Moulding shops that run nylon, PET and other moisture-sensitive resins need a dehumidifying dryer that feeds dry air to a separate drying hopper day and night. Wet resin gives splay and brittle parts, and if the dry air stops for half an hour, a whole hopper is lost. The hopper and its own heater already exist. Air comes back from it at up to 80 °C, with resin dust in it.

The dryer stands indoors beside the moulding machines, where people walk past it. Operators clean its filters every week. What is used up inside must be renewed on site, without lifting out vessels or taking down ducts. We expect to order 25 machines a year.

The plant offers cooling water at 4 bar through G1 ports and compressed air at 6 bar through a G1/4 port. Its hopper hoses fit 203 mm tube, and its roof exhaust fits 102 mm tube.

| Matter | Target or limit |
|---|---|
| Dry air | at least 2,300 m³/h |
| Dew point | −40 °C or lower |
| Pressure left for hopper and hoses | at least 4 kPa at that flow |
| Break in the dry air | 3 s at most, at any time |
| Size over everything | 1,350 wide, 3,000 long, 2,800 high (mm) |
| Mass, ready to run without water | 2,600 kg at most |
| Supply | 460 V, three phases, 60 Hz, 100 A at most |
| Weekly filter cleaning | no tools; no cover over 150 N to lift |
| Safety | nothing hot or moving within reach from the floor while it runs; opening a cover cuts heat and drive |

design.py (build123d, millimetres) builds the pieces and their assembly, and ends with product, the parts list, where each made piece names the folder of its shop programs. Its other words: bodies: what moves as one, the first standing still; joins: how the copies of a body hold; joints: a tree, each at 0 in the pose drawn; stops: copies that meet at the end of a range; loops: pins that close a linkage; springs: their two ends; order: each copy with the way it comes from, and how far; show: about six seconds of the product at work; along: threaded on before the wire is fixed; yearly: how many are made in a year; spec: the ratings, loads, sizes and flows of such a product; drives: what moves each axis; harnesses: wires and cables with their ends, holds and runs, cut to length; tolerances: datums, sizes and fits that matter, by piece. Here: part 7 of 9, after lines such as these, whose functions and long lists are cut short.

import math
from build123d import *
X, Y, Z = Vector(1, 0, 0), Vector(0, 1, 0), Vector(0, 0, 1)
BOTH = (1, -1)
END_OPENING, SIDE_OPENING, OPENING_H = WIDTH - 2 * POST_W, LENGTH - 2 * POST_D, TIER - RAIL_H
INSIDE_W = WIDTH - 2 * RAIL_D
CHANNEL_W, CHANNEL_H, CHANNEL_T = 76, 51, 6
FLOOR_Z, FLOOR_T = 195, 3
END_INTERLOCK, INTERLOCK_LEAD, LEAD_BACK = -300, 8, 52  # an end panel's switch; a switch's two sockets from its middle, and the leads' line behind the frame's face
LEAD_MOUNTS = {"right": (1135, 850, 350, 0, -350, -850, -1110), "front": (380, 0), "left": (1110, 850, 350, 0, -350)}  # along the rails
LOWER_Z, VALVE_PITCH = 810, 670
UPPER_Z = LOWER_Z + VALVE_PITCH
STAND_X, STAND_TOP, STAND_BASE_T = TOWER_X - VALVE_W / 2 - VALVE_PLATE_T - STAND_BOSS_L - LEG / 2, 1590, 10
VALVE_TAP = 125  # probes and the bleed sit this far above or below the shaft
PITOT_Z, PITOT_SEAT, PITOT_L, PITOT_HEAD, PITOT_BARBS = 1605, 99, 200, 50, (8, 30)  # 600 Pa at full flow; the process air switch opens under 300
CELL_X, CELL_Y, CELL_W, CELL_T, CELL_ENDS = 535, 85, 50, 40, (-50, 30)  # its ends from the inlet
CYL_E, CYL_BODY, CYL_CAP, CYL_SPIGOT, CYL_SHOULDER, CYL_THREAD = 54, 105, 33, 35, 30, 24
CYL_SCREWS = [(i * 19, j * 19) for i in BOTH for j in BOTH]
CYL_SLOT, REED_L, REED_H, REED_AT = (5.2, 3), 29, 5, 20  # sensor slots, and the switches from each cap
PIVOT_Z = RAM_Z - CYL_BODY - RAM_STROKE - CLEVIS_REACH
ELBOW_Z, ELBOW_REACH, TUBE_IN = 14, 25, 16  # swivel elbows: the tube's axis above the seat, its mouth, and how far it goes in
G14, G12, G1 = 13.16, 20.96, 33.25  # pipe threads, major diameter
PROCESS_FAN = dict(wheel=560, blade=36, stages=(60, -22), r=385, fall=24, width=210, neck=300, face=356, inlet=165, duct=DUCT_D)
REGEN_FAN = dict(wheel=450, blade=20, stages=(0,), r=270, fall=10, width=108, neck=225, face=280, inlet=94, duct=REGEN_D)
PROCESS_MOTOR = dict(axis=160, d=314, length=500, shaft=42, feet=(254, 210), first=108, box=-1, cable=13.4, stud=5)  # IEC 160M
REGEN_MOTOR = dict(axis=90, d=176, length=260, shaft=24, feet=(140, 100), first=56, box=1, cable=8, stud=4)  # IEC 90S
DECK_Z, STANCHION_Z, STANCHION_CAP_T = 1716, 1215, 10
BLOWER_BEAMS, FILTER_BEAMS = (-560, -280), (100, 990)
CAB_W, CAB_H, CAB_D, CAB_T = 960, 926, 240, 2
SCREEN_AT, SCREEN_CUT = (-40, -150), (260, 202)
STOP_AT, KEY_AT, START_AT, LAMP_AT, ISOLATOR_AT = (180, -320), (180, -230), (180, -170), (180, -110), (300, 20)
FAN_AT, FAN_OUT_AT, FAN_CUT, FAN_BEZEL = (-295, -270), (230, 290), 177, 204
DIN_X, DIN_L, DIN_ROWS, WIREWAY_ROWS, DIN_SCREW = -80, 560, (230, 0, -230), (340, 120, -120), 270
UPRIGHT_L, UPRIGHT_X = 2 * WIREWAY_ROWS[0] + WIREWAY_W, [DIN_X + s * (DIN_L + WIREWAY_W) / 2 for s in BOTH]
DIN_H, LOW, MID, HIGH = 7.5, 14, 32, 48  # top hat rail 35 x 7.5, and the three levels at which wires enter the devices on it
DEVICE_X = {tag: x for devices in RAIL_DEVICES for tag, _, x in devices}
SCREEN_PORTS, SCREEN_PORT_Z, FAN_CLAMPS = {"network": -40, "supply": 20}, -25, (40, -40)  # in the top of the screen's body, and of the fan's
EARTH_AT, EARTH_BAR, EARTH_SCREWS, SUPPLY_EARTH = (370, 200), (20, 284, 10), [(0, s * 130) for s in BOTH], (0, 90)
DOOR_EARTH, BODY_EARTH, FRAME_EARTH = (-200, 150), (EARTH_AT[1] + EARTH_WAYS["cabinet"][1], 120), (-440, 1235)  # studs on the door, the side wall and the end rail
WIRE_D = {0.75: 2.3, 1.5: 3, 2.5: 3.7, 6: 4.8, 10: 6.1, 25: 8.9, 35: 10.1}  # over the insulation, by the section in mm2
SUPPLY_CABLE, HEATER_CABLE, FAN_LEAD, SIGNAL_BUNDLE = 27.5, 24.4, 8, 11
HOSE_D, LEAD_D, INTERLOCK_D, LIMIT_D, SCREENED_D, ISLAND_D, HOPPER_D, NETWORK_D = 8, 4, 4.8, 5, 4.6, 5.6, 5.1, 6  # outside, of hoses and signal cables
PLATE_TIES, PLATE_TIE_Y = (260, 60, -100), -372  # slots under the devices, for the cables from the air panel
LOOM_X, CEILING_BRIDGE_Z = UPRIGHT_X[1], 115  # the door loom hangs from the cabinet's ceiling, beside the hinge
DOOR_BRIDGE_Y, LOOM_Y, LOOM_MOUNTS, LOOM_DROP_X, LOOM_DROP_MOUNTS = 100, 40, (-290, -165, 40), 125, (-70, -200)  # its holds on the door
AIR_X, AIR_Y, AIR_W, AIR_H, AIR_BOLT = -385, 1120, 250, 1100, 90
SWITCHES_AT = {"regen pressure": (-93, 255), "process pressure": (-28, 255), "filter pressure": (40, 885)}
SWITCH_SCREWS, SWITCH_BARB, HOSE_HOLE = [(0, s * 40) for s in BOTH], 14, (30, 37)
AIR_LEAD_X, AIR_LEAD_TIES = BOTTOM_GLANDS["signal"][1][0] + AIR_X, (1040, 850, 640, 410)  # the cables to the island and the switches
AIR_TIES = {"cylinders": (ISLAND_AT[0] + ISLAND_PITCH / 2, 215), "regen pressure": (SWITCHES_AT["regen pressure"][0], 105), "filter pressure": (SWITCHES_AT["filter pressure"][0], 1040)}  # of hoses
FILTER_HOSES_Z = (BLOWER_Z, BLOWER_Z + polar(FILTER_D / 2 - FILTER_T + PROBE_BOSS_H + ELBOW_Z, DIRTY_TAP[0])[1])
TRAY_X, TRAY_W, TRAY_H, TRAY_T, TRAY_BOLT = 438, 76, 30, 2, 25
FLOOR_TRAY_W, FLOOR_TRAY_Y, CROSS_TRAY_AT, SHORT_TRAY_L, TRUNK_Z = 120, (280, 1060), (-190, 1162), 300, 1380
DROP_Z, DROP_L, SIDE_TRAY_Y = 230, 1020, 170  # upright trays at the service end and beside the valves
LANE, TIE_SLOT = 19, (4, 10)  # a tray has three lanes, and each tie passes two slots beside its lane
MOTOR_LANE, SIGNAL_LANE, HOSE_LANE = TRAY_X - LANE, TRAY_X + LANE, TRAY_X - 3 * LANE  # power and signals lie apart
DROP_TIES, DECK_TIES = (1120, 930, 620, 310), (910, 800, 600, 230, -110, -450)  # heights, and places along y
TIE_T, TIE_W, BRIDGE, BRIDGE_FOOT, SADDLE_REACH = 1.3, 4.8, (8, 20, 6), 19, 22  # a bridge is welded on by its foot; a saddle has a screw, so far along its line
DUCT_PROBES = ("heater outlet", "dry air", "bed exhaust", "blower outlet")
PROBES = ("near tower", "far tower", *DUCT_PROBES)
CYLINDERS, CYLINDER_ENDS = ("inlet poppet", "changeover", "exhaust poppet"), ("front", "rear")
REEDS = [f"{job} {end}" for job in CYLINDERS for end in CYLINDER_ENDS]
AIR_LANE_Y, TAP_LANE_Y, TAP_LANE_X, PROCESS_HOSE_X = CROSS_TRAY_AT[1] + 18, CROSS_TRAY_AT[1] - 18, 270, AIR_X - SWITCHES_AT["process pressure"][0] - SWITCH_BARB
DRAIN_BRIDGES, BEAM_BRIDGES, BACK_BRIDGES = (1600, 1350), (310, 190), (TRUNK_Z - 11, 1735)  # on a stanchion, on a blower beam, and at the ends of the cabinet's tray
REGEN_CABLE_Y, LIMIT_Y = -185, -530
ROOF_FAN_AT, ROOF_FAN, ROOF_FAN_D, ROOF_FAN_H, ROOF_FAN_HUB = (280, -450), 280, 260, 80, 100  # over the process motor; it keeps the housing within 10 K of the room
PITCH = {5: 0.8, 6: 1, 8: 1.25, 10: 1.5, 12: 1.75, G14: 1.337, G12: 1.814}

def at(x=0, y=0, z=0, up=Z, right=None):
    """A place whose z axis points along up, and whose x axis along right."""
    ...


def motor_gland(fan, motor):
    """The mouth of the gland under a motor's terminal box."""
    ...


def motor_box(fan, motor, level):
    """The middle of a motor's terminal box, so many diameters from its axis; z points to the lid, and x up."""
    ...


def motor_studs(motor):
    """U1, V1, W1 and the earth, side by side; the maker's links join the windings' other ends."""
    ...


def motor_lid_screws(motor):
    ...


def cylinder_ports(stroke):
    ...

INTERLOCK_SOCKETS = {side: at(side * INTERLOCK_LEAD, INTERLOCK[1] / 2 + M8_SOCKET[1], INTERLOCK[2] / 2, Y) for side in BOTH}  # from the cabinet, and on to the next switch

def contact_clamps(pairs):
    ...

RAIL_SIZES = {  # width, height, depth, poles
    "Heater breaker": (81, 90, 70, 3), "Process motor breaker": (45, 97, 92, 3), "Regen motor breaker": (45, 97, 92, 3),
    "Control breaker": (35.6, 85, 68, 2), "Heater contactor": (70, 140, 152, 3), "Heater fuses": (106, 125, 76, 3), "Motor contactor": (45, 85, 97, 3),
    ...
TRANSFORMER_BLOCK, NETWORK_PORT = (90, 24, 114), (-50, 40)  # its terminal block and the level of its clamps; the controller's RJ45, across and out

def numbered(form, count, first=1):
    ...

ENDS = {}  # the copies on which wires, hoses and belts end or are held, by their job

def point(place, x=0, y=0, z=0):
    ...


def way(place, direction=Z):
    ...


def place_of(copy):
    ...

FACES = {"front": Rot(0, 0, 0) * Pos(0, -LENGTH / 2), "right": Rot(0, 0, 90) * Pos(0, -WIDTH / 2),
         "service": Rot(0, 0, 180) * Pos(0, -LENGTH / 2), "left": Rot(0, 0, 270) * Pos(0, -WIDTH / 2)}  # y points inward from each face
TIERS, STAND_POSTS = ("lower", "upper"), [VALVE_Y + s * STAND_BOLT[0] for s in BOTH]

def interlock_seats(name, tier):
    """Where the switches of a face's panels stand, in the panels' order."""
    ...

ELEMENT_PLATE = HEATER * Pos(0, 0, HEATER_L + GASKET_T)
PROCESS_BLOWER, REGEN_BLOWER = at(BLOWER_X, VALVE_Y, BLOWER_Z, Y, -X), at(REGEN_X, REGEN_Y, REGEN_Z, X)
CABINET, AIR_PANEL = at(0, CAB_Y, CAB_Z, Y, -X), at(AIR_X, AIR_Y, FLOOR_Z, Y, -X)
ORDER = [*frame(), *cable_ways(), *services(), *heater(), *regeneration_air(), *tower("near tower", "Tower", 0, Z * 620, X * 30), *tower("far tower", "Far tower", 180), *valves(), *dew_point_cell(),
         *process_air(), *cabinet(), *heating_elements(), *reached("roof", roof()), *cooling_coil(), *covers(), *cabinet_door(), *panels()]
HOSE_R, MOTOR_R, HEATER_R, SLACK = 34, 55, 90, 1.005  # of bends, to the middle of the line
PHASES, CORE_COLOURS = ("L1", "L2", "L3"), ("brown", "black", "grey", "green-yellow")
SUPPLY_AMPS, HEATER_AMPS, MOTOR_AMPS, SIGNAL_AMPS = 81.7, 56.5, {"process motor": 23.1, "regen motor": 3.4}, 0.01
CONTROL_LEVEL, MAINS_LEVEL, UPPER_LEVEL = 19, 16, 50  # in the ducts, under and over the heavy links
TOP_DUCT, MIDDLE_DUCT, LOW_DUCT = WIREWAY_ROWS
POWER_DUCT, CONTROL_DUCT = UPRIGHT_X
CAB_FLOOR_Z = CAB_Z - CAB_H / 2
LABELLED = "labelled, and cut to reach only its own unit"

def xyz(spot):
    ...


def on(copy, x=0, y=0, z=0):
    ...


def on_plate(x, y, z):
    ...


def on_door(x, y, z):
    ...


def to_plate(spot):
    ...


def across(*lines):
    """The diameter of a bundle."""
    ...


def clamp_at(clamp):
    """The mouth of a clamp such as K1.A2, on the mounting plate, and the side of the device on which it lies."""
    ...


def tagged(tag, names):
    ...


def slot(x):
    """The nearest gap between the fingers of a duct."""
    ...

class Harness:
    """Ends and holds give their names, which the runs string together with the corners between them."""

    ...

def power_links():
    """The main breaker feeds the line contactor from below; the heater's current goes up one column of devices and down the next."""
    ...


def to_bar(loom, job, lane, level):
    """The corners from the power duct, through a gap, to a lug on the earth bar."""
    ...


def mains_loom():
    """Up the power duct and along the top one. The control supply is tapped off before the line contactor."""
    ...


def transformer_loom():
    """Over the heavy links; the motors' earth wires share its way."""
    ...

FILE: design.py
def earth_wires():
    loom = Harness("Cabinet earth", "cabinet")
    ends = loom.bar_lug("cabinet"), loom.lug("cabinet earth", "cabinet stud")
    loom.dress(ends[0], (loom.spots[ends[1]].X, *xyz(loom.spots[ends[0]])[1:]), ends[1])
    loom.wire("PE", *ends, "10 mm2 green-yellow")
    loom = Harness("Frame earth", "cabinet")
    ends, wall, seal = (loom.bar_lug("frame"), loom.lug("frame earth", "frame stud")), loom.held("frame wall", WIRE_D[10]), loom.gland("frame")
    low, bar, stud, hole = (loom.spots[name] for name in (wall[0], *ends, seal))
    loom.ends[ends[1]]["fitted_in_place"] = True  # crimped on after threading
    loom.dress(ends[0], (low.X, bar.Y, bar.Z), *wall[::-1], (low.X, low.Y, CAB_FLOOR_Z + 130), hole + Z * 60, seal, hole - Z * 45, (stud.X, stud.Y, hole.Z - 45), ends[1])
    loom.wire("PE", *ends, "10 mm2 green-yellow")


SOLENOIDS = {"inlet poppet": "12a", "changeover": "12b", "exhaust poppet": "13a", "supply valve": "13b"}
SWITCHED = {**{job: k + 2 for k, job in enumerate(REEDS)}, "filter pressure": 8, "regen pressure": 9, "process pressure": 10}  # the column of each on X2
FIELD_SIDE = str.maketrans("ab", "cd")


def control_wires():
    """Net, clamps and amps. Coils and solenoids are switched on their 24 V side, and return straight to the earthed 0 V."""
    fused = {1: ("24V logic", {"A1.P": 0.5, "A2.P": 0.1, "X5.8c": 0.6}), 2: ("24V safety", {"K6.A1": 0.1, "K7.A1": 0.1, "K7.13": 1.3, "K7.23": 0.4, "A1.2P": 0.1}),
             3: ("24V fans", {"K6.33": 2.9, "X5.9c": 0.35, "V1.F1": 0.2}), 4: ("24V sensors", {"X2.11a": 0.2, "K5.11": 0.01, "X5.6c": 0.01, "K6.41": 0.01, "K7.41": 0.01})}
    returns = {"A1.M": 0.5, "A1.1M": 0.1, "A2.M": 0.1, "K6.A2": 0.1, "K7.A2": 0.1, "K1.A2": 0.4, "K2.A2": 0.4, "K3.A2": 0.2, "K4.A2": 0.2, "V1.A2": 0.03, "V1.F2": 0.2,
               "X2.14a": 0.5, "X5.7d": 0.02, "X5.8d": 0.6, "X5.9d": 0.35, "X5.10d": 2.9, "X5.12c": 0.1}
    wires = [("24V", "G1.P", "X4.P", 7), ("0V", "G1.M", "X4.M", 7), *[("0V", f"X4.M{k + 1}", *load) for k, load in enumerate(returns.items())],
             *[(net, f"X4.F{fuse}{way}", *load) for fuse, (net, loads) in fused.items() for way, load in zip("abcdef", loads.items())]]
    for k, (send, receive, contact) in enumerate((("S11", "S12", ("13", "14")), ("S21", "S22", ("23", "24")))):  # K6 watches the guards, and K7 stops the machine
        out, back, n = 4 * k + 1, 4 * k + 4, k + 1
        wires += [(net, a, b, 0.03) for net, a, b in (
            (f"Guards {n} out", f"K6.{send}", f"X3.{out}a"), (f"Guards {n} out", f"X3.{out}b", f"X5.{n + 2}c"), (f"Guards {n} back", f"X3.{back}a", f"K6.{receive}"),
            (f"Guards {n} back", f"X5.{n + 2}d", f"X3.{back}b"), (f"Stop {n} out", f"K7.{send}", f"X5.{n}c"), (f"Stop {n} back", f"X5.{n}d", f"K6.{contact[0]}"),
            (f"Stop {n} guarded", f"K6.{contact[1]}", f"K7.{receive}"))]
    reset = ["K7.S33", *[f"{tag}.{pole}" for tag in ("K1", "K2", "K3", "K4") for pole in (21, 22)], "A1.R1", "A1.R2", "K7.S34"]  # no reset while a contactor sticks
    wires += [(f"Reset {k + 1}", *pair, 0.03) for k, pair in enumerate(zip(reset[::2], reset[1::2]))]
    wires += [("Guard reset", "K6.S33", "K6.S34", 0.03), ("Roof fan", "K6.34", "X5.10c", 2.9), ("24V outputs", "K7.14", "A1.1P", 1.3), ("Line coil", "K7.24", "K1.A1", 0.4),
              ("Regen coil", "A1.Q0", "K4.A1", 0.2), ("Process coil", "A1.Q1", "K3.A1", 0.2), ("Heater pulse", "A1.Q2", "V1.A1", 0.03),
              ("Heat call", "A1.Q3", "X5.5c", 0.4), ("Heat keyed", "X5.5d", "X2.1a", 0.4), ("Heater coil", "X2.1b", "K2.A1", 0.4),
              *[(f"{job} coil", f"A1.Q{k + 4}", f"X2.{way}", 0.13) for k, (job, way) in enumerate(SOLENOIDS.items())],
              ("Alarm", "A1.Q8", "X5.7c", 0.02), ("Hopper pulse", "A1.Q9", "X5.11d", 0.05), ("process pressure", "X2.11b", "K7.33", 0.05), ("Hopper enable", "K7.34", "X5.11c", 0.05)]
    inputs = {**{job: f"X2.{column}b" for job, column in SWITCHED.items()}, "Phases good": "K5.14", "Run": "X5.6d", "Stopped": "K7.42", "Guard open": "K6.42"}
    return wires + [(net, clamp, f"A1.I{k}", SIGNAL_AMPS) for k, (net, clamp) in enumerate(inputs.items())]


def control_loom():
    loom, wires, z = Harness("Control loom", "plate"), control_wires(), CONTROL_LEVEL
    clamps = [clamp for wire in wires for clamp in wire[1:3]]
    first, last = (loom.comb(y, z, [clamp for clamp in clamps if clamp_at(clamp)[0].Y * y > 0], 1) for y in (MIDDLE_DUCT, LOW_DUCT))
    loom.duct(("duct", CONTROL_DUCT), first, on_plate(CONTROL_DUCT, MIDDLE_DUCT, z), on_plate(CONTROL_DUCT, LOW_DUCT, z), last)
    for net, a, b, amps in wires:
        loom.wire(net, a, b, f"{2.5 if a.startswith('G1') else 0.75} mm2 {'white' if net == '0V' else 'blue'}", amps)
    bus, poles = Harness("Module bus", "plate"), [tagged(tag, "A B G") for tag in ("A1", "A2")]
    ends = [bus.clamps(clamps) for clamps in poles]
    bus.dress(*ends)
    bus.cable("3x0.25 twisted screened data cable", SCREENED_D, *ends, [(f"RS485 {a[-1]}", a, b, colour, SIGNAL_AMPS) for a, b, colour in zip(*poles, ("white", "brown", "green"))])


def door_loom():
    """It hangs from the ceiling beside the hinge, so that the door hardly bends it."""
    loom, z, fine = Harness("Door loom", "roof"), 42, WIRE_D[0.75]
    columns = {"Stop button-1": [("Stop 1 out", "Stop 1 back", 0.03), ("Stop 2 out", "Stop 2 back", 0.03)],
               "Setup switch-1": [("Guards 1 out", "Guards 1 back", 0.03), ("Guards 2 out", "Guards 2 back", 0.03), ("Heat call", "Heat keyed", 0.4)],
               "Run switch-1": [("24V sensors", "Run", SIGNAL_AMPS)], "Alarm lamp-1": [("Alarm", "0V", 0.02)], "Touch screen-1": [("24V logic", "0V", 0.6)], "Cabinet fan-1": [("24V fans", "0V", 0.35)]}
    cores = [(copy, pin + 1, net, amps) for copy, pairs in columns.items() for pin, (net, amps) in enumerate((net, pair[2]) for pair in pairs for net in pair[:2])]
    clamps = [f"X5.{k // 2 + 1}{'ab'[k % 2]}" for k in range(len(cores))]
    first, joined = loom.comb(TOP_DUCT, z, clamps, 1), loom.hold(on_plate(LOOM_X, UPRIGHT_L / 2 + 12, z), Z)
    earth = to_bar(loom, "door", POWER_DUCT, UPPER_LEVEL)
    loom.duct(("duct", TOP_DUCT), first, on_plate(DIN_X - 200, TOP_DUCT, UPPER_LEVEL + 3), on_plate(POWER_DUCT, TOP_DUCT, UPPER_LEVEL + 3), *earth)
    loom.dress(first, on_plate(LOOM_X, TOP_DUCT, z), joined)
    port, lane = loom.mouth("A1", "RJ45", at(NETWORK_PORT[0], RAIL_SIZES["Controller"][1] / 2, NETWORK_PORT[1], Y), row=[1, 0, 0]), LOOM_X - 6
    loom.duct(("duct", CONTROL_DUCT), port, on_plate(DEVICE_X["A1"] + NETWORK_PORT[0], MIDDLE_DUCT + 4, NETWORK_PORT[1]), on_plate(lane, MIDDLE_DUCT + 4, z), on_plate(lane, TOP_DUCT - 20, z), joined)
    whole = [fine] * len(cores) + [WIRE_D[6], NETWORK_D]
    ceiling, leaf = (loom.on_mount((job, 0), *whole) for job in ("ceiling", "door"))
    _, top, hung = to_plate(loom.spots[ceiling])
    loom.dress(joined, on_plate(LOOM_X, top, z), ceiling, cover="spiral")
    loom.hang(8 * NETWORK_D, ceiling, on_plate(LOOM_X, top, hung + 60), on_plate(LOOM_X + 10, top - 170, hung + 85), leaf, slack=1.05, cover="spiral")
    ties = [loom.on_mount(("door loom", k), *lines) for k, lines in enumerate((whole, [fine] * 16 + [NETWORK_D], *[[fine] * count for count in (14, 14, 10)]))]
    level, inner = [-CAB_T - BRIDGE[2] - across(*lines) / 2 for lines in (whole, [fine] * 14)]
    loom.dress(leaf, on_door(LOOM_X, LOOM_Y, level), ties[0], cover="spiral")
    fork = loom.hold(on_door(LOOM_DROP_X, START_AT[1] + 30, inner), Z)
    loom.dress(*ties[:3], on_door(LOOM_DROP_X, LOOM_Y, inner), ties[3], fork, ties[4])
    stud = loom.lug("door earth", "door stud")
    loom.dress(ties[0], on_door(DOOR_EARTH[0], LOOM_Y, level), stud)
    x, y = FAN_AT[0] + FAN_CLAMPS[0], FAN_AT[1] + FAN_CUT / 2
    fan = loom.end("Cabinet fan", "Cabinet fan-1", "ferrule", on_door(x, y, FAN_CLAMPS[1]), Z, row=[1, 0, 0], pitch=6)
    loom.dress(ties[0], on_door(x, LOOM_Y, level), on_door(x, y + 50, FAN_CLAMPS[1]), fan)
    for name, by, job in (("network", "RJ45", "network"), ("Touch screen", "pluggable 5.08 2", "supply")):
        x, y = SCREEN_AT[0] + SCREEN_PORTS[job], SCREEN_AT[1] + SCREEN_CUT[1] / 2
        loom.dress(ties[1], on_door(x, LOOM_Y, SCREEN_PORT_Z), loom.end(name, "Touch screen-1", by, on_door(x, y, SCREEN_PORT_Z), Z, row=[1, 0, 0]))
    for copy, (_, y), branch in (("Alarm lamp-1", LAMP_AT, ties[3]), ("Run switch-1", START_AT, fork), ("Setup switch-1", KEY_AT, ties[4]), ("Stop button-1", STOP_AT, ties[4])):
        mouths = contact_clamps(len(columns[copy]))
        end = loom.row(copy[:-2], copy, "ferrule", {str(k + 1): on(copy, *mouth) for k, mouth in enumerate(mouths)}, X)
        loom.dress(branch, on_door(LOOM_DROP_X, y, (mouths[0][2] + mouths[-1][2]) / 2), end)
    for clamp, (copy, pin, net, amps) in zip(clamps, cores):
        loom.wire(net, clamp, f"{copy[:-2]}.{pin}", f"0.75 mm2 flex {'white' if net == '0V' else 'blue'}", amps)
    loom.wire("PE", earth[-1], stud, "6 mm2 flex green-yellow")
    loom.cables.append({"kind": "Cat6 stranded patch cable", "d": NETWORK_D, "from": port, "to": "network"})


def four_cores(name, first, last, amps):
    return [(net, a, b, colour, amps * (net != "PE")) for net, a, b, colour in zip([*[f"{name} {phase}" for phase in PHASES], "PE"], first, last, CORE_COLOURS)]


def supply_cable():
    """The plant's cable comes down through the roof; its jacket ends under the cabinet's gland, and its cores are made off there."""
    loom, poles = Harness("Supply", "roof"), tagged("Q1", "1 3 5")
    plant, strip = loom.end("plant", None, "open", on("roof gland", z=400), -Z), loom.end("strip", None, "strip", on("supply gland", z=-30), -Z)
    loom.hang(SUPPLY_CABLE, plant, loom.gland("roof"), loom.gland("supply"), strip)
    x, y, z = to_plate(loom.spots[strip])
    loom.dress(strip, on_plate(x, EARTH_AT[1] + 40, z), on_plate(x, ISOLATOR_AT[1] + 140, MID), loom.clamps(poles))
    lug = loom.bar_lug("supply")
    loom.dress(strip, on_plate(x, y - 25, z), on("supply bar lug", 70, 0, 6), lug)
    for end in (loom.pins[poles[0]].split(".")[0], lug):
        loom.ends[end]["fitted_in_place"] = True
    cores = four_cores("Supply", range(1, 5), range(1, 5), SUPPLY_AMPS)
    loom.cable("4x35 cable", SUPPLY_CABLE, plant, strip, cores)
    for (net, pin, _, colour, amps), end in zip(cores, (*poles, lug)):
        loom.wire(net, f"{strip}.{pin}", end, f"35 mm2 {colour}", amps)


def heater_cable():
    """Silicone, down the air panel and in a bow to the hood; the hood slides back along the bow while the lugs are bolted on."""
    loom, poles = Harness("Heater cable", "elements"), tagged("V1", "2 4 6")
    inner, outer = loom.end("cabinet strip", None, "strip", on("heater gland", z=-14), -Z), loom.end("hood strip", None, "strip", on("hood gland", z=-12), -Y)
    x, y, z = to_plate(loom.spots[inner])
    loom.dress(inner, on_plate(x, y + 42, z), on_plate(DEVICE_X["V1"], y + 42, z), on_plate(DEVICE_X["V1"], y + 100, MID), loom.clamps(poles))
    wall, bar = loom.held("heater wall", WIRE_D[25]), loom.bar_lug("heater")
    side = to_plate(loom.spots[wall[0]])
    loom.dress(inner, on_plate(x, y + 50, z), on_plate(side.X, y + 50, side.Z), *wall, on_plate(side.X, *xyz(to_plate(loom.spots[bar]))[1:]), bar)
    clips, seal = loom.held("heater cable"), loom.gland("hood")
    low, mouth = loom.spots[clips[-1]], loom.spots[seal]
    loom.hang(HEATER_R, inner, loom.gland("heater"), *clips)
    loom.hang(HEATER_R, clips[-1], low - Z * 70, (low.X, mouth.Y + 125, mouth.Z + 30), (mouth.X, mouth.Y + 125, mouth.Z), seal)
    loom.hang(HEATER_R, seal, outer)
    lugs = [*[loom.lug(f"Phase lug-{k}", f"Phase link-{k}") for k in (1, 2, 3)], loom.lug("heater earth", "heater stud")]
    strip, middle = loom.spots[outer], point(ELEMENT_PLATE)
    for lug in lugs:
        turn, level = on(lug, 52, 0, 5), strip.Y - 30
        round_pillar = [(middle[0] - 30, level, middle[2])] if turn.Z < middle[2] - 40 else []
        loom.dress(outer, (strip.X, level, strip.Z), *round_pillar, (turn.X, level, turn.Z), turn, lug)
    cores = four_cores("Heater", range(1, 5), range(1, 5), HEATER_AMPS)
    loom.cable("4x25 silicone cable", HEATER_CABLE, inner, outer, cores)
    for (net, pin, _, colour, amps), start, lug in zip(cores, (*poles, bar), lugs):
        loom.wire(net, start, f"{inner}.{pin}", f"25 mm2 silicone {colour}", amps)
        loom.wire(net, f"{outer}.{pin}", lug, f"25 mm2 silicone {colour}", amps)


def motor_cable(job, place, fan, motor, section, first):
    """It gives the harness, its gland under the cabinet, and that of the motor."""
    loom, copy, poles = Harness(f"{job.capitalize()} cable", "cabinet"), f"{job.split()[0].capitalize()} blower motor-1", tagged("X1", numbered("{}c", 4, first))
    board, studs = place * motor_box(fan, motor, 0.58), ("U1", "V1", "W1", "PE")
    ends = loom.clamps(poles), loom.row("motor", copy, f"ring M{motor['stud']}", {stud: Vector(*point(board, *p)) for stud, p in zip(studs, motor_studs(motor))}, -Z, row=xyz(way(board)))
    seals = loom.gland(job), loom.hold(Vector(*point(place, *motor_gland(fan, motor))) + Z * 3, Z, by=copy)
    for end, seal in zip(ends, seals):
        loom.hang(MOTOR_R, seal, end)
    loom.cable(f"4x{section} cable", motor["cable"], *ends, four_cores(f"{job.capitalize()} outlet", poles, studs, MOTOR_AMPS[job]))
    return loom, *seals


def deck_ties(loom, lane, places, *lines):
    return [loom.tie("Deck tray-1", (lane, y, DECK_Z + TRAY_T), Z, Y, *lines) for y in places]


def drop_ties(loom, lane, levels, *lines):
    return [loom.tie("Drop tray-1", (lane, SIDE_OPENING / 2 - TRAY_T, z), -Y, Z, *lines) for z in levels]


def side_ties(loom, lane, levels, *lines):
    return [loom.tie("Drop tray-2", (INSIDE_W / 2 - TRAY_T, SIDE_TRAY_Y + lane * LANE, z), -X, Z, *lines) for z in levels]


def motor_cables():
    loom, seal, motor = motor_cable("process motor", PROCESS_BLOWER, PROCESS_FAN, PROCESS_MOTOR, 6, 5)
    back, ties = loom.held("back power", PROCESS_MOTOR["cable"]), deck_ties(loom, MOTOR_LANE, DECK_TIES[1:-1], PROCESS_MOTOR["cable"])
    start, rise, lying, end = (loom.spots[name] for name in (seal, back[0], ties[0], motor))
    loom.hang(MOTOR_R, seal, (start.X, start.Y, CAB_FLOOR_Z - 90), (rise.X, rise.Y, CAB_FLOOR_Z - 90), back[0])
    loom.duct("Short tray-2", *back)
    loom.hang(MOTOR_R, back[1], (rise.X, rise.Y, BACK_BRIDGES[1] + 90), lying + Y * 60, ties[0])
    loom.duct("Deck tray-1", *ties)
    loom.hang(MOTOR_R, ties[-1], (lying.X, end.Y + 130, lying.Z + 3), (lying.X, end.Y + 60, lying.Z + 16), (lying.X - 6, end.Y + 12, lying.Z + 70), end - Z * 70, motor, slack=1)
    loom, seal, motor = motor_cable("regen motor", REGEN_BLOWER, REGEN_FAN, REGEN_MOTOR, 1.5, 1)
    (rail,), ties, clips = loom.held("rail", REGEN_MOTOR["cable"]), drop_ties(loom, MOTOR_LANE, DROP_TIES, REGEN_MOTOR["cable"]), loom.held("regen motor")
    start, high, low, end = (loom.spots[name] for name in (seal, rail, clips[0], motor))
    loom.hang(HOSE_R, seal, (start.X, start.Y, high.Z), (start.X + 60, high.Y, high.Z), rail, (MOTOR_LANE, high.Y, high.Z), ties[0])
    loom.duct("Drop tray-1", *ties)
    loom.duct("Floor tray-1", ties[-1], (MOTOR_LANE, loom.spots[ties[-1]].Y, low.Z), clips[0])
    loom.hang(HOSE_R, *clips[:2], (MOTOR_LANE, REGEN_CABLE_Y, low.Z), clips[2], (end.X, REGEN_CABLE_Y, low.Z), end - Z * 70, motor)


def roof_cables():
    loom, poles = Harness("Roof fan cable", "roof"), tagged("X5", "10a 10b")
    end, seal, plug, mounts = loom.clamps(poles), loom.gland("fan"), loom.plug("Roof fan-1", "M12 power 2"), loom.held("fan lead")
    start, line, gap = loom.spots[seal], loom.spots[mounts[0]], slot(DEVICE_X["X5"] + 25)
    loom.hang(HOSE_R, end, on_plate(gap, TOP_DUCT - 25, 42), on_plate(gap, TOP_DUCT + 30, 42), start - Z * 45, seal, slack=1)
    loom.hang(HOSE_R, seal, (start.X, start.Y, line.Z), (line.X - 60, start.Y - 10, line.Z), (line.X, line.Y + 50, line.Z), *mounts, (line.X, ROOF_FAN_AT[1], line.Z), plug)
    loom.cable("2x1.5 PUR cable", FAN_LEAD, end, plug, [("Roof fan", poles[0], 1, "brown", 2.9), ("0V", poles[1], 2, "blue", 2.9)])
    loom, poles, channel = Harness("Hopper leads", "roof"), tagged("X5", "11a 11b 12a"), tagged("A2", "8P 8M 8S")
    socket, seal, ends = loom.mouth("hopper socket", "lead", at(0, 0, -10, -Z)), loom.gland("hopper"), [loom.clamps(clamps) for clamps in (poles, channel)]
    loom.dress(socket, seal)
    (x, y, z), gap, lane, last = to_plate(loom.spots[seal]), slot(DEVICE_X["X5"] + 45), CONTROL_DUCT + 10, slot(clamp_at(channel[0])[0].X)
    loom.dress(seal, on_plate(x, y - 45, z), on_plate(gap, TOP_DUCT + 35, z), on_plate(gap, TOP_DUCT - 25, z), ends[0])
    loom.duct(("duct", CONTROL_DUCT), seal, on_plate(x, y - 45, z), on_plate(x - 30, y - 70, z + 10), on_plate(lane, y - 70, z + 10), on_plate(lane, 0, 53),
              on_plate(lane, LOW_DUCT + 3, MID + 2), on_plate(last, LOW_DUCT + 3, MID), ends[1])
    loom.cable("3x0.5 cable", HOPPER_D, socket, ends[0], [(net, k + 1, pole, colour, 0.1) for k, (net, pole, colour) in enumerate(zip(("Hopper enable", "Hopper pulse", "0V"), poles, ("brown", "black", "blue")))])
    thermocouple(loom, "hopper", socket, ends[1], channel, 4)


def thermocouple(loom, job, probe, end, clamps, first=1):
    loom.cable("2x0.22 screened type K extension cable", SCREENED_D, probe, end, [(f"{job} K{pole}", first + k, clamp, colour, 0) for k, (pole, clamp, colour) in enumerate(zip(("+", "-", " screen"), clamps, ("green", "white", "grey")))])


def sensor_cable(loom, job, d, sensor, end, pins):
    clamps = tagged("X2", f"{SWITCHED[job]}c {SWITCHED[job]}d")
    loom.cable("2x0.25 PUR cable", d, end, sensor, [("24V sensors", clamps[0], pins[0], "brown", SIGNAL_AMPS), (job, clamps[1], pins[1], "black", SIGNAL_AMPS)])


def air_panel_loom():
    """From the signal terminals along the foot of the mounting plate, and down the air panel."""
    loom, jobs, ways = Harness("Air panel loom", "cabinet"), list(SWITCHES_AT), tagged("X2", " ".join([*SOLENOIDS.values(), "14a"]).translate(FIELD_SIDE))
    whole, x = [ISLAND_D, *[LEAD_D] * 3], AIR_X - AIR_LEAD_X
    inner, seal = [loom.tie("Mounting plate-1", on_plate(place, PLATE_TIE_Y, 0), Y, X, *whole) for place in PLATE_TIES], loom.gland("signal")
    outer = [loom.tie("Air panel-1", (x, AIR_Y, FLOOR_Z + y), Y, Z, *lines) for y, lines in zip(AIR_LEAD_TIES, (whole, whole, whole[:3], whole[1:3]))]
    hole, level = to_plate(loom.spots[seal]), across(*whole) / 2
    loom.dress(*inner[::-1], on_plate(hole.X - 30, PLATE_TIE_Y, level), on_plate(hole.X, hole.Y + 45, hole.Z), seal, loom.spots[seal] - Z * 45, loom.spots[outer[0]] + Z * 25, *outer)

    def landing(clamps):
        end = loom.clamps(clamps)
        x, y, z = to_plate(loom.spots[end])
        loom.dress(inner[-1], on_plate(x, PLATE_TIE_Y, level), on_plate(x, y - 40, z), end)
        return end

    for job in jobs:
        plug = loom.plug(job, "M8 3", keyed=LABELLED)
        spot, branch = loom.spots[plug], outer[1 if job == "filter pressure" else 3]
        tied = loom.spots[branch]
        loom.dress(branch, *([(x, tied.Y, spot.Z - 40), spot - Z * 40] if job == "filter pressure" else [tied - Z * 18, spot + Z * 14]), plug)
        sensor_cable(loom, job, LEAD_D, plug, landing(tagged("X2", f"{SWITCHED[job]}c {SWITCHED[job]}d")), (1, 3))
    plug = loom.plug("valves", "M12 5", exit=[0, 0, 1])
    loom.dress(outer[2], loom.spots[outer[2]] - Z * 22, Vector(*loom.ends[plug]["at"]) + Vector(20, 0, 62), plug)
    loom.cable("5x0.34 PUR cable", ISLAND_D, landing(ways), plug, [*[(f"{job} coil", way, pin, colour, 0.13) for job, way, pin, colour in zip(SOLENOIDS, ways, (1, 2, 4, 5), ("brown", "white", "black", "grey"))],
                                                                  ("0V", ways[-1], 3, "blue", 0.5)])


def entered(loom, name, clamps):
    """A cable from its clamps down to its grommet; it gives both."""
    end, grommet = loom.clamps(clamps), loom.grommet(name)
    top, hole = to_plate(loom.spots[end]), to_plate(loom.spots[grommet])
    loom.dress(end, on_plate(top.X, top.Y - 45, top.Z), on_plate(hole.X, hole.Y + 40, hole.Z), grommet)
    return end, grommet


def gathered(loom, names, clamps):
    """Cables that come down through their grommets and join in a trunk; it gives their ends in the cabinet, and the trunk's start."""
    ends, grommets = zip(*[entered(loom, name, group) for name, group in zip(names, clamps)])
    middle = sum((loom.spots[name] for name in grommets), Vector()) / len(grommets) - Z * 105
    fork = loom.hold(middle, Z)
    for name in grommets:
        loom.dress(name, loom.spots[name] - Z * 28, middle + Z * 18, fork)
    return dict(zip(names, ends)), fork


def probe_loom():
    """The probes' own leads come together in the deck tray, and go down behind the cabinet."""
    loom, d = Harness("Thermocouples", "cabinet"), SCREENED_D
    channels = [tagged("A2", f"{k}P {k}M {k}S") for k in range(2, 2 + len(PROBES))]
    ends, fork = gathered(loom, PROBES, channels)
    tips = {job: loom.mouth(job, "lead", at(0, 0, 45)) for job in PROBES}
    for job, clamps in zip(PROBES, channels):
        thermocouple(loom, job, tips[job], ends[job], clamps)
    back, ties = loom.held("back probes", *[d] * 6), [tie for y, count in zip(DECK_TIES[:1] + DECK_TIES[2:], (6, 6, 5, 3, 1)) for tie in deck_ties(loom, SIGNAL_LANE, [y], *[d] * count)]
    start, rise, lying = (loom.spots[name] for name in (fork, back[0], ties[0]))
    loom.dress(fork, start - Z * 40, (rise.X, rise.Y, start.Z - 40), back[0])
    loom.duct("Short tray-2", *back)
    loom.dress(back[1], (rise.X, rise.Y, BACK_BRIDGES[1] + 40), (rise.X, rise.Y - 60, BACK_BRIDGES[1] + 35), lying + Y * 25, ties[0])
    loom.duct("Deck tray-1", *ties)
    over, beside = DECK_Z + TRAY_H + 22, TRAY_X - TRAY_W / 2 - 16

    def leaving(tie, mount):
        """Over the motor's cable and the tray's wall, and down to the first hold."""
        _, y, z = loom.spots[mount]
        return tie, (SIGNAL_LANE, y + 85, lying.Z), (SIGNAL_LANE, y, over), (beside, y, over), (beside - 5, y, z), mount

    (clip,), tip = loom.held("far probe"), loom.spots[tips["far tower"]]
    y, z = tip.Y, loom.spots[clip].Z
    loom.dress(ties[1], (SIGNAL_LANE, y + 85, lying.Z), (SIGNAL_LANE, y, over), (beside + 20, y, over), (beside - 15, y, z), clip, (tip.X, y, z), tips["far tower"])
    clips, tip = loom.held("near probe"), loom.spots[tips["near tower"]]
    _, y, z = loom.spots[clips[0]]
    loom.dress(ties[-1], (TRAY_X, BLOWER_BEAMS[0], lying.Z), (TRAY_X, y - 20, lying.Z), (beside - 20, y, z), *clips, (tip.X + 10, y, z), tip + Z * 75, tips["near tower"])
    bridges = loom.held("upper probes", d, d)
    corner = loom.spots[bridges[1]] - X * 35
    fork = loom.hold(corner - Z * 35, Z)
    loom.dress(*leaving(ties[3], bridges[0]), bridges[1], corner, fork)
    for job in DUCT_PROBES[2:]:
        tip = loom.spots[tips[job]]
        loom.dress(fork, (corner.X, corner.Y, UPPER_Z + VALVE_TAP), (corner.X, tip.Y, tip.Z), tips[job])
    clips, post = loom.held("lower probes"), [loom.on_mount(("post probes", k), *[d] * count) for k, count in enumerate((2, 2, 2, 1))]
    line, drop = loom.spots[clips[0]], loom.spots[post[0]]
    loom.dress(*leaving(ties[2], clips[0]), *clips[1:], (drop.X, line.Y, line.Z), (drop.X, line.Y, DECK_Z - CHANNEL_H - 20), (drop.X, drop.Y, STAND_TOP + 15), *post)
    for job in DUCT_PROBES[:2]:
        tip = loom.spots[tips[job]]
        loom.dress(post[2 if tip.Z > LOWER_Z else 3], (drop.X, drop.Y + 4, tip.Z + 10), (tip.X - 70, drop.Y + 4, tip.Z), tip - X * 70, tips[job])


def guard_clamps(tier):
    """Out and back, for each channel; bridges on the terminals put the two tiers in series."""
    return [f"X3.{4 * channel + 2 * tier + k}c" for channel in (0, 1) for k in (1, 2)]


def guard_cable(loom, name, first, last, pins=range(1, 5), nets=None):
    nets = nets or [f"{name} {channel} {way}" for channel in (1, 2) for way in ("out", "back")]
    loom.cable("4x0.25 PUR cable", INTERLOCK_D, first, last, [(net, pin, k + 1, colour, 0.03) for k, (net, pin, colour) in enumerate(zip(nets, pins, ("brown", "white", "blue", "black")))])


def guard_nets(tier):
    return [f"Guards {channel} {way}" for channel in (1, 2) for way in ("out", "between", "back")[tier:tier + 2]]


def guard_plug(loom, switch, side, leaving=None):
    """Straight, or angled so that its cable leaves that way in the switch's frame."""
    angled = {"exit": xyz(way(place_of(ENDS[switch]), leaving))} if leaving else {}
    return loom.mouth(switch, "M8 4", INTERLOCK_SOCKETS[side], "in" if side > 0 else "out", keyed="pins at one end, sockets at the other", **angled)


def along_rails(loom, course):
    """Mounts and plugs in turn; the lead comes down to the rail before a mount, and cuts across the corner inside a post."""
    laid = [course[0]]
    for first, last in zip(course, course[1:]):
        a, b = loom.spots[first], loom.spots[last]
        if min(abs(a.X - b.X), abs(a.Y - b.Y)) > 100:
            side, end = sorted((a, b), key=lambda spot: abs(spot.Y))
            corner = [(side.X, math.copysign(SIDE_OPENING / 2 - 85, end.Y), side.Z), (math.copysign(END_OPENING / 2 - 55, side.X), end.Y, side.Z)]
            laid += corner if side is a else corner[::-1]
        elif abs(a.Z - b.Z) > 10:
            low, high = sorted((a, b), key=lambda spot: spot.Z)
            laid.append(low + (X * (high.X - low.X) if abs(high.X - low.X) > 100 else Y * (high.Y - low.Y)).normalized() * 40)
        laid.append(last)
    return laid

def guard_chains():
    """In each tier one chain of made-up leads runs from the service end along the right side and round to the left; the last switch has a bridging plug."""
    for tier, level in enumerate(TIERS):
        stops = [("service", tier, 0)] if ("service", tier, 0) in ENDS else []
        for name, places in LEAD_MOUNTS.items():
            switches = [(name, tier, k) for k in range(len(interlock_seats(name, tier)))]
            stops += sorted(switches + [(f"{level} {name} rail", k) for k in range(len(places))], key=lambda job: -(FACES[name].inverse() * place_of(ENDS[job])).position.X)
        marks = [k for k, job in enumerate(stops) if len(job) == 3]
        if marks[0]:
            loom, clamps = Harness(f"{level.capitalize()} guards", "cabinet"), guard_clamps(tier)
            end, grommet = entered(loom, f"{level} guards", clamps)
            course, hole = [*[loom.on_mount(job) for job in stops[:marks[0]]], guard_plug(loom, stops[marks[0]], 1, X)], loom.spots[grommet]
            line, gap = loom.spots[course[0]], (CAB_W + INSIDE_W) / 4
            loom.dress(grommet, hole - Z * 40, (gap, hole.Y + 45, hole.Z - 40), (gap, hole.Y + 45, line.Z + 25), (line.X, hole.Y + 45, line.Z + 10), line + Y * 30, *along_rails(loom, course))
            guard_cable(loom, level, end, course[-1], clamps, guard_nets(tier))
        for n, (a, b) in enumerate(zip(marks, marks[1:]), 1):
            loom, first, last = Harness(f"{level.capitalize()} guard link {n}", "cabinet"), stops[a], stops[b]
            if b == a + 1:  # two switches on one plate: an arch behind the panels' flanges
                ends = guard_plug(loom, first, -1), guard_plug(loom, last, 1)
                loom.dress(ends[0], *[on(switch, side * INTERLOCK_LEAD, 95, -10) for switch, side in ((first, -1), (last, 1))], ends[1])
            else:
                ends = guard_plug(loom, first, -1, -Z if first[0] == "service" else -X), guard_plug(loom, last, 1, X)
                course = [ends[0], *[loom.on_mount(job) for job in stops[a + 1:b]], ends[1]]
                if first[0] == "service":  # in front of the tray
                    start, line, y = on(first, -INTERLOCK_LEAD, 35), loom.spots[course[1]], SIDE_OPENING / 2 - 2 * TRAY_H
                    loom.dress(ends[0], (start.X, y, start.Z), (line.X, y, line.Z + 25), line + Y * 30, *along_rails(loom, course[1:]))
                else:
                    loom.dress(*along_rails(loom, course))
            guard_cable(loom, f"{level.capitalize()} link {n}", *ends)


def floor_loom():
    """Down the tray at the service end and along the floor; three leads climb the tray beside the valves."""
    loom = Harness("Floor loom", "cabinet")
    clamps = {"lower guards": guard_clamps(0), "dew point": tagged("A2", "1P 1M 1S"), "limit": tagged("X2", "1c 1d"), **{job: tagged("X2", f"{SWITCHED[job]}c {SWITCHED[job]}d") for job in REEDS}}
    ends, fork = gathered(loom, clamps, clamps.values())
    climbing, onward = [SCREENED_D, LEAD_D, LEAD_D], [LIMIT_D, LEAD_D, LEAD_D]
    ties = drop_ties(loom, SIGNAL_LANE, DROP_TIES[:-1], *climbing, *onward, LEAD_D, LEAD_D, INTERLOCK_D) + drop_ties(loom, SIGNAL_LANE, DROP_TIES[-1:], *climbing, *onward)
    bridges = [loom.on_mount(("sensors", k), *lines) for k, lines in enumerate((climbing + onward, onward))]
    start, drop, floor = (loom.spots[name] for name in (fork, ties[0], bridges[0]))
    loom.dress(fork, start - Z * 40, (drop.X, drop.Y - 50, start.Z - 45), drop + Z * 30, ties[0])
    loom.duct("Drop tray-1", *ties)
    loom.duct("Floor tray-1", ties[-1], (drop.X, drop.Y, floor.Z), (drop.X, FLOOR_TRAY_Y[1], floor.Z - 3), bridges[0])
    loom.dress(*bridges)
    leads = {job: loom.mouth(job, "lead", at(0, 0, REED_H)) for job in REEDS}
    for job in REEDS:
        sensor_cable(loom, job, LEAD_D, leads[job], ends[job], (1, 2))
    branch, plug = loom.spots[ties[2]], guard_plug(loom, ("service", 0, 0), 1)
    loom.dress(ties[2], branch - Z * 25, branch + Vector(-15, -50, -65), loom.spots[plug] + Vector(45, -60, 125), loom.spots[plug] + Z * 45, plug)
    guard_cable(loom, "lower", ends["lower guards"], plug, clamps["lower guards"], guard_nets(0))
    side, (rail,) = side_ties(loom, 0, DROP_TIES[::-1], *climbing), loom.held("exhaust leads", LEAD_D, LEAD_D)
    climb = loom.spots[side[0]]
    loom.dress(bridges[0], (SIGNAL_LANE, climb.Y, floor.Z), (climb.X, climb.Y, floor.Z), side[0])
    loom.duct("Drop tray-2", *side, rail)
    for k, end in enumerate(CYLINDER_ENDS):
        job = f"inlet poppet {end}"
        loom.dress(ties[2], branch - Z * 25, branch + Vector(0, -60, -75), loom.spots[job] + Z * 45, job)
        job, top = f"exhaust poppet {end}", loom.spots[rail] + Z * (30 + 8 * k)
        loom.dress(rail, top, (*xyz(loom.spots[job])[:2], top.Z), job)
    plug, tied = loom.plug("dew point", "M12 4", keyed=LABELLED), loom.spots[side[-1]]
    top = tied + Z * 35
    loom.dress(side[-1], top, top - X * 65, (top.X - 65, CELL_Y, top.Z), (CELL_X, CELL_Y, top.Z), plug)
    loom.cable("2x0.25 screened cable", SCREENED_D, ends["dew point"], plug,
               zip(("Dew point loop", "Dew point", "Dew point screen"), clamps["dew point"], (1, 3, 4), ("brown", "blue", "grey"), (0.02, 0.02, 0)))
    (clip,), (mount,) = loom.held("changeover leads"), loom.held("ram lead")
    low, held = loom.spots[clip], loom.spots[mount]
    loom.dress(bridges[1], (SIGNAL_LANE, low.Y, floor.Z + 12), (MOTOR_LANE - 30, low.Y, floor.Z + 12), low + X * 50, clip)
    loom.hang(6 * LEAD_D, clip, (low.X - 55, low.Y, low.Z), (low.X - 65, low.Y, held.Z - 110), held - Z * 25, mount, slack=1.02)
    for job, aside in (("changeover front", 0), ("changeover rear", -25)):  # both come into the mount from above
        loom.dress(mount, held + Z * 28, held + Vector(38, aside, 38), loom.spots[job] + Vector(45, aside / 2, 0), job)
    clips, plug = loom.held("limit"), loom.plug("limit", "M12 4", keyed=LABELLED)
    z, head = loom.spots[clips[0]].Z, loom.spots[plug]
    loom.dress(bridges[1], clips[0], (SIGNAL_LANE, LIMIT_Y, z), *clips[1:3], (head.X, LIMIT_Y, z), clips[3], (head.X, head.Y, z), plug)
    loom.cable("2x0.5 PUR cable", LIMIT_D, ends["limit"], plug, [(net, clamp, pin, colour, 0.4) for net, clamp, pin, colour in zip(("Heat keyed", "Heater coil"), clamps["limit"], (1, 2), ("brown", "white"))])


ELBOW, FITTING, BULKHEAD = at(ELBOW_REACH, 0, ELBOW_Z, X), at(0, 0, 20), at(0, 0, -20, -Z)  # the mouths of push-in fittings


def fitting(loom, job, place, name=None):
    """It gives the end, and a corner before it."""
    end = loom.mouth(job, "fitting", place, name)
    return end, loom.spots[end] + Vector(*loom.ends[end]["out"]) * 40


def barbs(loom, job):
    return [fitting(loom, job, at(side * SWITCH_BARB, -44, 25, -Y), f"{job} {level}") for side, level in zip(BOTH, ("high", "low"))]


def air_tie(loom, job, count):
    return loom.tie("Air panel-1", Vector(*point(AIR_PANEL, *AIR_TIES[job])), Y, Z, *[HOSE_D] * count)


def cylinder_hoses():
    loom = Harness("Cylinder hoses", "cabinet")
    tie, bridges = air_tie(loom, "cylinders", 6), [loom.on_mount(("cylinder hoses", k), *[HOSE_D] * count) for k, count in enumerate((6, 6, 4, 2))]
    ports = {job: fitting(loom, f"{job} port", ELBOW) for job in REEDS}
    top, floor, lane, last = (loom.spots[name] for name in (tie, bridges[0], *bridges[2:]))
    for job in REEDS:
        valve, before = fitting(loom, f"{job} valve", FITTING)
        loom.hang(HOSE_R, valve, before, top + Z * 40, tie)
        loom.hose(valve, ports[job][0])
    loom.hang(HOSE_R, tie, top - Z * 40, (top.X + 10, floor.Y, floor.Z), bridges[0], cover="ties")
    loom.duct("Short tray-1", *bridges[:2])
    loom.duct("Floor tray-1", bridges[1], (lane.X, floor.Y, lane.Z), (lane.X, FLOOR_TRAY_Y[1], lane.Z - 3), bridges[2])
    loom.hang(HOSE_R, bridges[2], (lane.X, last.Y, last.Z), bridges[3])
    side, (mount,) = side_ties(loom, 1, DROP_TIES[:0:-1], HOSE_D, HOSE_D), loom.held("ram hose")
    climb, over = loom.spots[side[0]], lane.Z + 28
    loom.hang(HOSE_R, bridges[2], (lane.X, climb.Y, over), (climb.X, climb.Y, over), side[0])
    loom.duct("Drop tray-2", *side)
    fork = loom.hold(ports["exhaust poppet front"][1] - Z * 60, Z)
    loom.hang(HOSE_R, side[-1], loom.spots[side[-1]] + Z * 35, loom.spots[fork] - Z * 35, fork)
    for end in CYLINDER_ENDS:
        port, before = ports[f"inlet poppet {end}"]
        loom.hang(HOSE_R, bridges[1], loom.spots[bridges[1]] + X * 60, (before.X, before.Y, floor.Z + 70), port)
        port, before = ports[f"exhaust poppet {end}"]
        loom.hang(HOSE_R, fork, loom.spots[fork] + Z * 35, before, port)
    (front, before), (rear, under), held = ports["changeover front"], ports["changeover rear"], loom.spots[mount]
    loom.hang(HOSE_R, bridges[3], (held.X + 40, last.Y, last.Z), (held.X, held.Y + 25, PIVOT_Z - 60), held - Z * 40, mount, slack=1.02)
    loom.hang(HOSE_R, mount, held + Z * 40, before, front)
    loom.hang(HOSE_R, bridges[3], (under.X - 5, last.Y, last.Z), under, rear, slack=1.02)


def switch_hoses():
    """Each pressure switch has a pair, to the taps before and behind what it watches."""
    pair = HOSE_D, HOSE_D

    def joined(loom, job, fork, taps):
        for (barb, before), (tap, _) in zip(barbs(loom, job), taps):
            loom.hang(HOSE_R, barb, (loom.spots[barb] + before) / 2, fork)
            loom.hose(barb, tap)
        return loom.spots[fork]

    loom = Harness("Orifice hoses", "cabinet")
    tie, bridges, taps = air_tie(loom, "regen pressure", 2), loom.held("orifice hoses", *pair), [fitting(loom, f"regen {level} tap", ELBOW) for level in ("high", "low")]
    top, z = joined(loom, "regen pressure", tie, taps), loom.spots[bridges[0]].Z
    loom.hang(HOSE_R, tie, (top.X, TAP_LANE_Y, z), bridges[0])
    loom.duct("Short tray-1", *bridges[:2])
    loom.hang(HOSE_R, bridges[1], (TAP_LANE_X, TAP_LANE_Y, z), *bridges[2:])
    for tap, before in taps:
        loom.hang(HOSE_R, bridges[-1], (TAP_LANE_X, before.Y, z), before, tap)
    loom = Harness("Pitot hoses", "cabinet")
    hole, bridges, post = on("Hose grommet-1"), loom.held("pitot hoses", *pair), loom.held("post hoses", *pair)
    taps = [fitting(loom, "Pitot tube-1", at(side * PITOT_BARBS[0], -PITOT_BARBS[1], PITOT_HEAD, -Y), f"pitot {level}") for side, level in zip(BOTH, ("high", "low"))]
    fork = loom.hold(hole + Vector(4, 42, 70), Z)
    joined(loom, "process pressure", fork, taps)
    rise = loom.spots[post[0]]
    loom.hang(HOSE_R, fork, hole + Y * 42, hole - Y * 70, loom.spots[bridges[0]] + Y * 50, *bridges, (PROCESS_HOSE_X, rise.Y + 110, z), (rise.X, rise.Y, z + 40), *post)
    for tap, before in taps:
        loom.hang(HOSE_R, post[-1], loom.spots[post[-1]] + Z * 35, (STAND_X - 30, rise.Y + 28, before.Z - 90), before, tap)
    loom = Harness("Filter hoses", "cabinet")
    tie, bridges, (mount,) = air_tie(loom, "filter pressure", 2), loom.held("filter hoses", *pair), loom.held("dirty side")
    taps = [fitting(loom, job, ELBOW) for job in ("dirty side tap", "filter pressure tap")]
    top, rise, held = joined(loom, "filter pressure", tie, taps), loom.spots[bridges[-1]], loom.spots[mount]
    loom.hang(HOSE_R, tie, (top.X, top.Y + 10, CAB_FLOOR_Z - 28), (rise.X, rise.Y, CAB_FLOOR_Z - 28), *bridges)
    loom.hang(HOSE_R, bridges[-1], (rise.X, rise.Y, held.Z), mount, held + X * 60, *taps[0][::-1])
    loom.hang(HOSE_R, bridges[-1], (rise.X, rise.Y, FILTER_HOSES_Z[0]), *taps[1][::-1])


def service_hoses():
    loom = Harness("Air supply hose", "roof")
    (inlet, _), (regulator, before), clips = fitting(loom, "air inlet", BULKHEAD), fitting(loom, "regulator inlet", ELBOW), loom.held("supply hose")
    loom.hang(HOSE_R, inlet, *loom.held("side wall"), *clips, loom.spots[clips[-1]] - Z * 40, before, regulator)
    loom.hose(inlet, regulator)
    loom = Harness("Island hose", "cabinet")
    ends = [fitting(loom, job, ELBOW)[0] for job in ("regulator outlet", "island inlet")]
    loom.hang(HOSE_R, *ends)
    loom.hose(*ends)
    loom = Harness("Drain hose", "cabinet")
    (cock, _), (outlet, above) = fitting(loom, "drain", FITTING), fitting(loom, "drain outlet", BULKHEAD)
    bridges, ties = loom.held("drain hose", HOSE_D), side_ties(loom, -1, DROP_TIES[:-1], HOSE_D)
    start, drop, lane = (loom.spots[name] for name in (cock, bridges[0], ties[0]))
    loom.hang(HOSE_R, cock, (drop.X, start.Y, start.Z - 5), (drop.X, drop.Y + 15, DECK_Z), (drop.X, drop.Y + 15, DECK_Z - CHANNEL_H - 10), *bridges,
              (drop.X, drop.Y, DRAIN_BRIDGES[1] - 30), (lane.X - 5, lane.Y, DROP_Z + DROP_L), ties[0])
    loom.duct("Drop tray-2", *ties)
    loom.hang(HOSE_R, ties[-1], loom.spots[ties[-1]] - Z * 50, (above.X - 12, lane.Y - 10, above.Z + 170), above, outlet)
    loom.hose(cock, outlet)


supply_cable()
power_links()
mains_loom()
transformer_loom()
earth_wires()
control_loom()
door_loom()
heater_cable()
motor_cables()
roof_cables()
air_panel_loom()
probe_loom()
floor_loom()
guard_chains()
cylinder_hoses()
switch_hoses()
service_hoses()


# Pieces

WHITE, GREY, HOT, BLUE = "#dcdddb paint", "#8d9398 paint", "#b4b7b9 paint", "#27508c paint"
STEEL, SHEET, ZINC_SHEET, STAINLESS = "mild steel S235", "steel DC01", "galvanised steel DX51D", "stainless steel 304"
ALUMINIUM, FIBRE_BOARD = "aluminium 6061-T6", "ceramic fibre board"
SHAFT_STEEL = "stainless steel 420"  # valve shaft bar 1.4021, quenched and tempered as sold
EXTRACT_FAN = "axial fan 280 x 280 x 80 with motor and two wire guards, 1200 m3/h, 2300 rpm, M12 power connector, 24 V 70 W"


def made(material, finish, *names, **words):
    return {name: {"folder": name.lower().replace(" ", "_"), "material": material, "finish": finish, **words} for name in names}


def bought(what, material, finish, grams, **words):
    return {"bought": what, "material": material, "finish": finish, "grams": grams, **words}


def thread(male, d, pitch, start, end):
    return {"male": male, "d": d, "pitch": pitch, "from": list(start), "to": list(end)}


def threads(male, d, pitch, z0, z1, points=((0, 0),)):
    return [thread(male, d, pitch, (x, y, z0), (x, y, z1)) for x, y in points]


def air_cylinder(name, stroke, grams):
    what, length = f"ISO air cylinder 40 x {stroke}, FKM seals, magnetic piston, 754 N at 6 bar", CYL_BODY + stroke
    ports = [thread(False, G14, PITCH[G14], (0, CYL_E / 2, z), (0, CYL_E / 2 - 10, z)) for z in cylinder_ports(stroke)]
    tapped = threads(False, 6, 1, 0, -16, CYL_SCREWS) + threads(False, 6, 1, -length, 16 - length, CYL_SCREWS)
    return {name: bought(what, "aluminium", "anodised aluminium", grams[0], threads=tapped + ports),
            f"{name} rod": bought(what, "chromed steel C45", "chrome", grams[1], threads=threads(True, 12, 1.25, CYL_SHOULDER, CYL_SHOULDER + CYL_THREAD))}


def fan_unit(name, fan, motor, what, grams):
    rim = motor_box(fan, motor, 0.69)
    tapped = [thread(False, 5, PITCH[5], point(rim, *p), point(rim, *p, -10)) for p in motor_lid_screws(motor)]
    return {f"{name} blower housing": bought(what, "mild steel sheet", BLUE, grams[0]),
            f"{name} blower motor": bought(what, "cast iron and steel", "#4b5258 paint", grams[1], threads=tapped),
            f"{name} motor lid": bought("lid of a motor's terminal box, with its gasket", "aluminium", "#4b5258 paint", grams[3]),
            f"{name} blower wheel": bought(what, "aluminium and steel", "aluminium", grams[2])}


def panel_device(what, fixed, moving, finishes, material="PA6", **words):
    return {fixed: bought(what, material, finishes[0], 60, threads=threads(True, 22, 1.5, 0, -12)), moving: bought(what, material, finishes[1], 25, **words)}


PIECES = {
    **made(STEEL, WHITE, "Post", "Side rail", "Top side rail", "End rail", "Top end rail", "Foot plate", "Post cap", "Leg gusset", "Floor channel", "Floor sheet",
           "Side strip", "End strip", "Side ledge", "End ledge", "Service ledge", "Interlock plate", "End interlock plate", "Stand base", "Stand post", "Stand stay",
           "Duct bracket", "Cell bracket", "Air panel tab", "Stanchion", "Stanchion cap", "Cabinet angle", "Deck beam", "Deck stringer", "Roof rib"),
    **made(SHEET, WHITE, "Side panel", "End panel", "Service panel", "Roof sheet", "Roof hatch", "Cabinet body", "Cabinet top", "Cabinet bottom", "Cabinet rim", "Cabinet door",
           "Drop tray", "Floor tray", "Short tray"),
    **made(STEEL, WHITE, "Mounting boss", "Door stiffener", "Stay rail", "Stay lug"),
    **made(ZINC_SHEET, "zinc steel", "Deck tray", "Mounting plate", "Air panel"),
    **made(ZINC_SHEET, "zinc steel", "Tower jacket", "Far tower jacket", "Heater jacket", flexible=True),
    # What carries air has a silver silicone paint that bears the regeneration heat.
    **made(STEEL, HOT, "Duct flange", "Tapped duct flange", "Regen flange", "Tapped regen flange", "Bleed flange", "Tapped bleed flange", "Sensor flange", "Probe boss", "Lifting lug",
           "Outlet gore", "Outlet run", "Outlet neck", "Outlet riser", "Exhaust gore", "Exhaust leg", "Exhaust run", "Exhaust stack", "Regen duct", "Orifice duct", "Orifice plate", "Bleed supply pipe", "Bleed return pipe",
           "Tower leg", "Tower foot", "Tower base", "Tower shell", "Far tower shell", "Tower port", "Hatch sill", "Hatch jamb", "Hatch frame", "Hatch cover", "Tower lid", "Bed ledge", "Bed support",
           "Diverter shell", "Diverter port", "Diverter hot port", "Diverter outlet port", "Diverter exhaust port", "Diverter back", "Diverter ring", "Diverter cover", "Vane seat", "Bearing boss", "Spring post",
           "Poppet body", "Poppet port", "Poppet bleed port", "Poppet ring", "Poppet head", "Stem gland", "Poppet cover", "Poppet nozzle", "Poppet seat", "Room seat",
           "Heater shell", "Heater outlet", "Heater inlet", "Heater end wall", "Heater saddle", "Heater ring", "Hood shell", "Hood cap",
           "Cooler casing", "Cooler end", "Cooler bleed end", "Cooler port", "Cooler rim", "Cooler lid",
           "Filter shell", "Filter outlet", "Return inlet", "Filter back", "Filter tube sheet", "Filter spigot", "Filter rod", "Filter ring", "Filter door", "Filter saddle"),
    **made(STAINLESS, "stainless steel", "Bed grid", "Side grid", "Grid handle", "Vane plate", "Vane core", "Poppet disc", "Poppet stem", "Element plate", "Element baffle", "Baffle rod", "Hood pillar",
           "Sample tube", "Stand boss", "Cylinder pillar", "Seal spacer", "Seal keeper"),
    **made(SHAFT_STEEL, "stainless steel", "Vane shaft"),
    **made(ALUMINIUM, "aluminium", "Sample cell"),
    **made(STEEL, "zinc steel", "Vane lever", "Long crank pin", "Short crank pin", "Spring pin", "Tie rod", "Filter clamp plate", "Stay link"),
    **made(STEEL, GREY, "Cylinder base", "Cylinder post"),
    # Silicone lies only where the air stays under 180 C. What the heater's air or that from a hot bed reaches is sealed with mica or glass fibre.
    **made("mica sheet", "#a08c5a plastic", "Regen gasket", "Bleed gasket", "Hatch gasket", "Diverter gasket", "Poppet gasket", "Heater gasket"),
    **made("silicone", "#a8402c rubber", "Duct gasket", "Cooler gasket", "Filter gasket", "Vane seal", "Poppet seal"),
    **made("foam", "black rubber", "Door gasket", "Coil strip"),
    **made(FIBRE_BOARD, "#e9e4d6 plastic", "Tower floor pad", "Tower lid pad", "Heater end pad"),
    **made("copper", "copper", "Star link", "Phase link", "Earth bar"),
    **{name: {"bought": what} for name, what in {
        "Bolt M8x16": "ISO4017 M8x16", "Bolt M8x20": "ISO4017 M8x20", "Bolt M6x25": "ISO4017 M6x25", "Bolt M12x35": "ISO4017 M12x35",
        "Pan screw M5x10": "ISO7045 M5x10", "Nut M12": "ISO4032 M12", "Thin nut M12": "ISO4035 M12", "Rod nut": "ISO4035 M12x1.25",
        "Clevis clip": "DIN6799 9", "Cover dowel": "ISO2338 6x16"}.items()},
    # What stands in hot or wet air is stainless.
    **{name: {"bought": what, "material": "stainless steel A2", "finish": "stainless steel"} for name, what in {
        "Cap screw M6x20": "ISO4762 M6x20", "Cap screw M6x50": "ISO4762 M6x50", "Button screw M6x20": "ISO7380 M6x20", "Nut M5": "ISO4032 M5", "Nut M6": "ISO4032 M6", "Element nut": "ISO4035 M16x1.5",
        "Coil bolt": "ISO4017 M8x16", "Wing nut": "DIN315 M12"}.items()},
    "Lock nut M10": bought("all-metal lock nut M10, DIN 980 V, stainless A2", "stainless steel A2", "stainless steel", 11, threads=threads(False, 10, PITCH[10], 0, 10)),
    "Lock nut M6": bought("all-metal lock nut M6, DIN 980 V, stainless A2", "stainless steel A2", "stainless steel", 3, threads=threads(False, 6, PITCH[6], 0, 6)),
    "Weld nut M12": bought("hexagon weld nut M12, DIN 929", STEEL, WHITE, 14, threads=threads(False, 12, PITCH[12], 0, 10)),
    **{f"Flange bolt M{d}x{length}": bought(f"serrated hex flange bolt M{d} x {length}, class 8.8, DIN 6921", "steel", "zinc steel", grams, threads=threads(True, d, PITCH[d], min(0, 22 - length), -length))
       for d, length, grams in ((6, 12, 7), (8, 16, 16), (8, 20, 17), (8, 70, 36))},
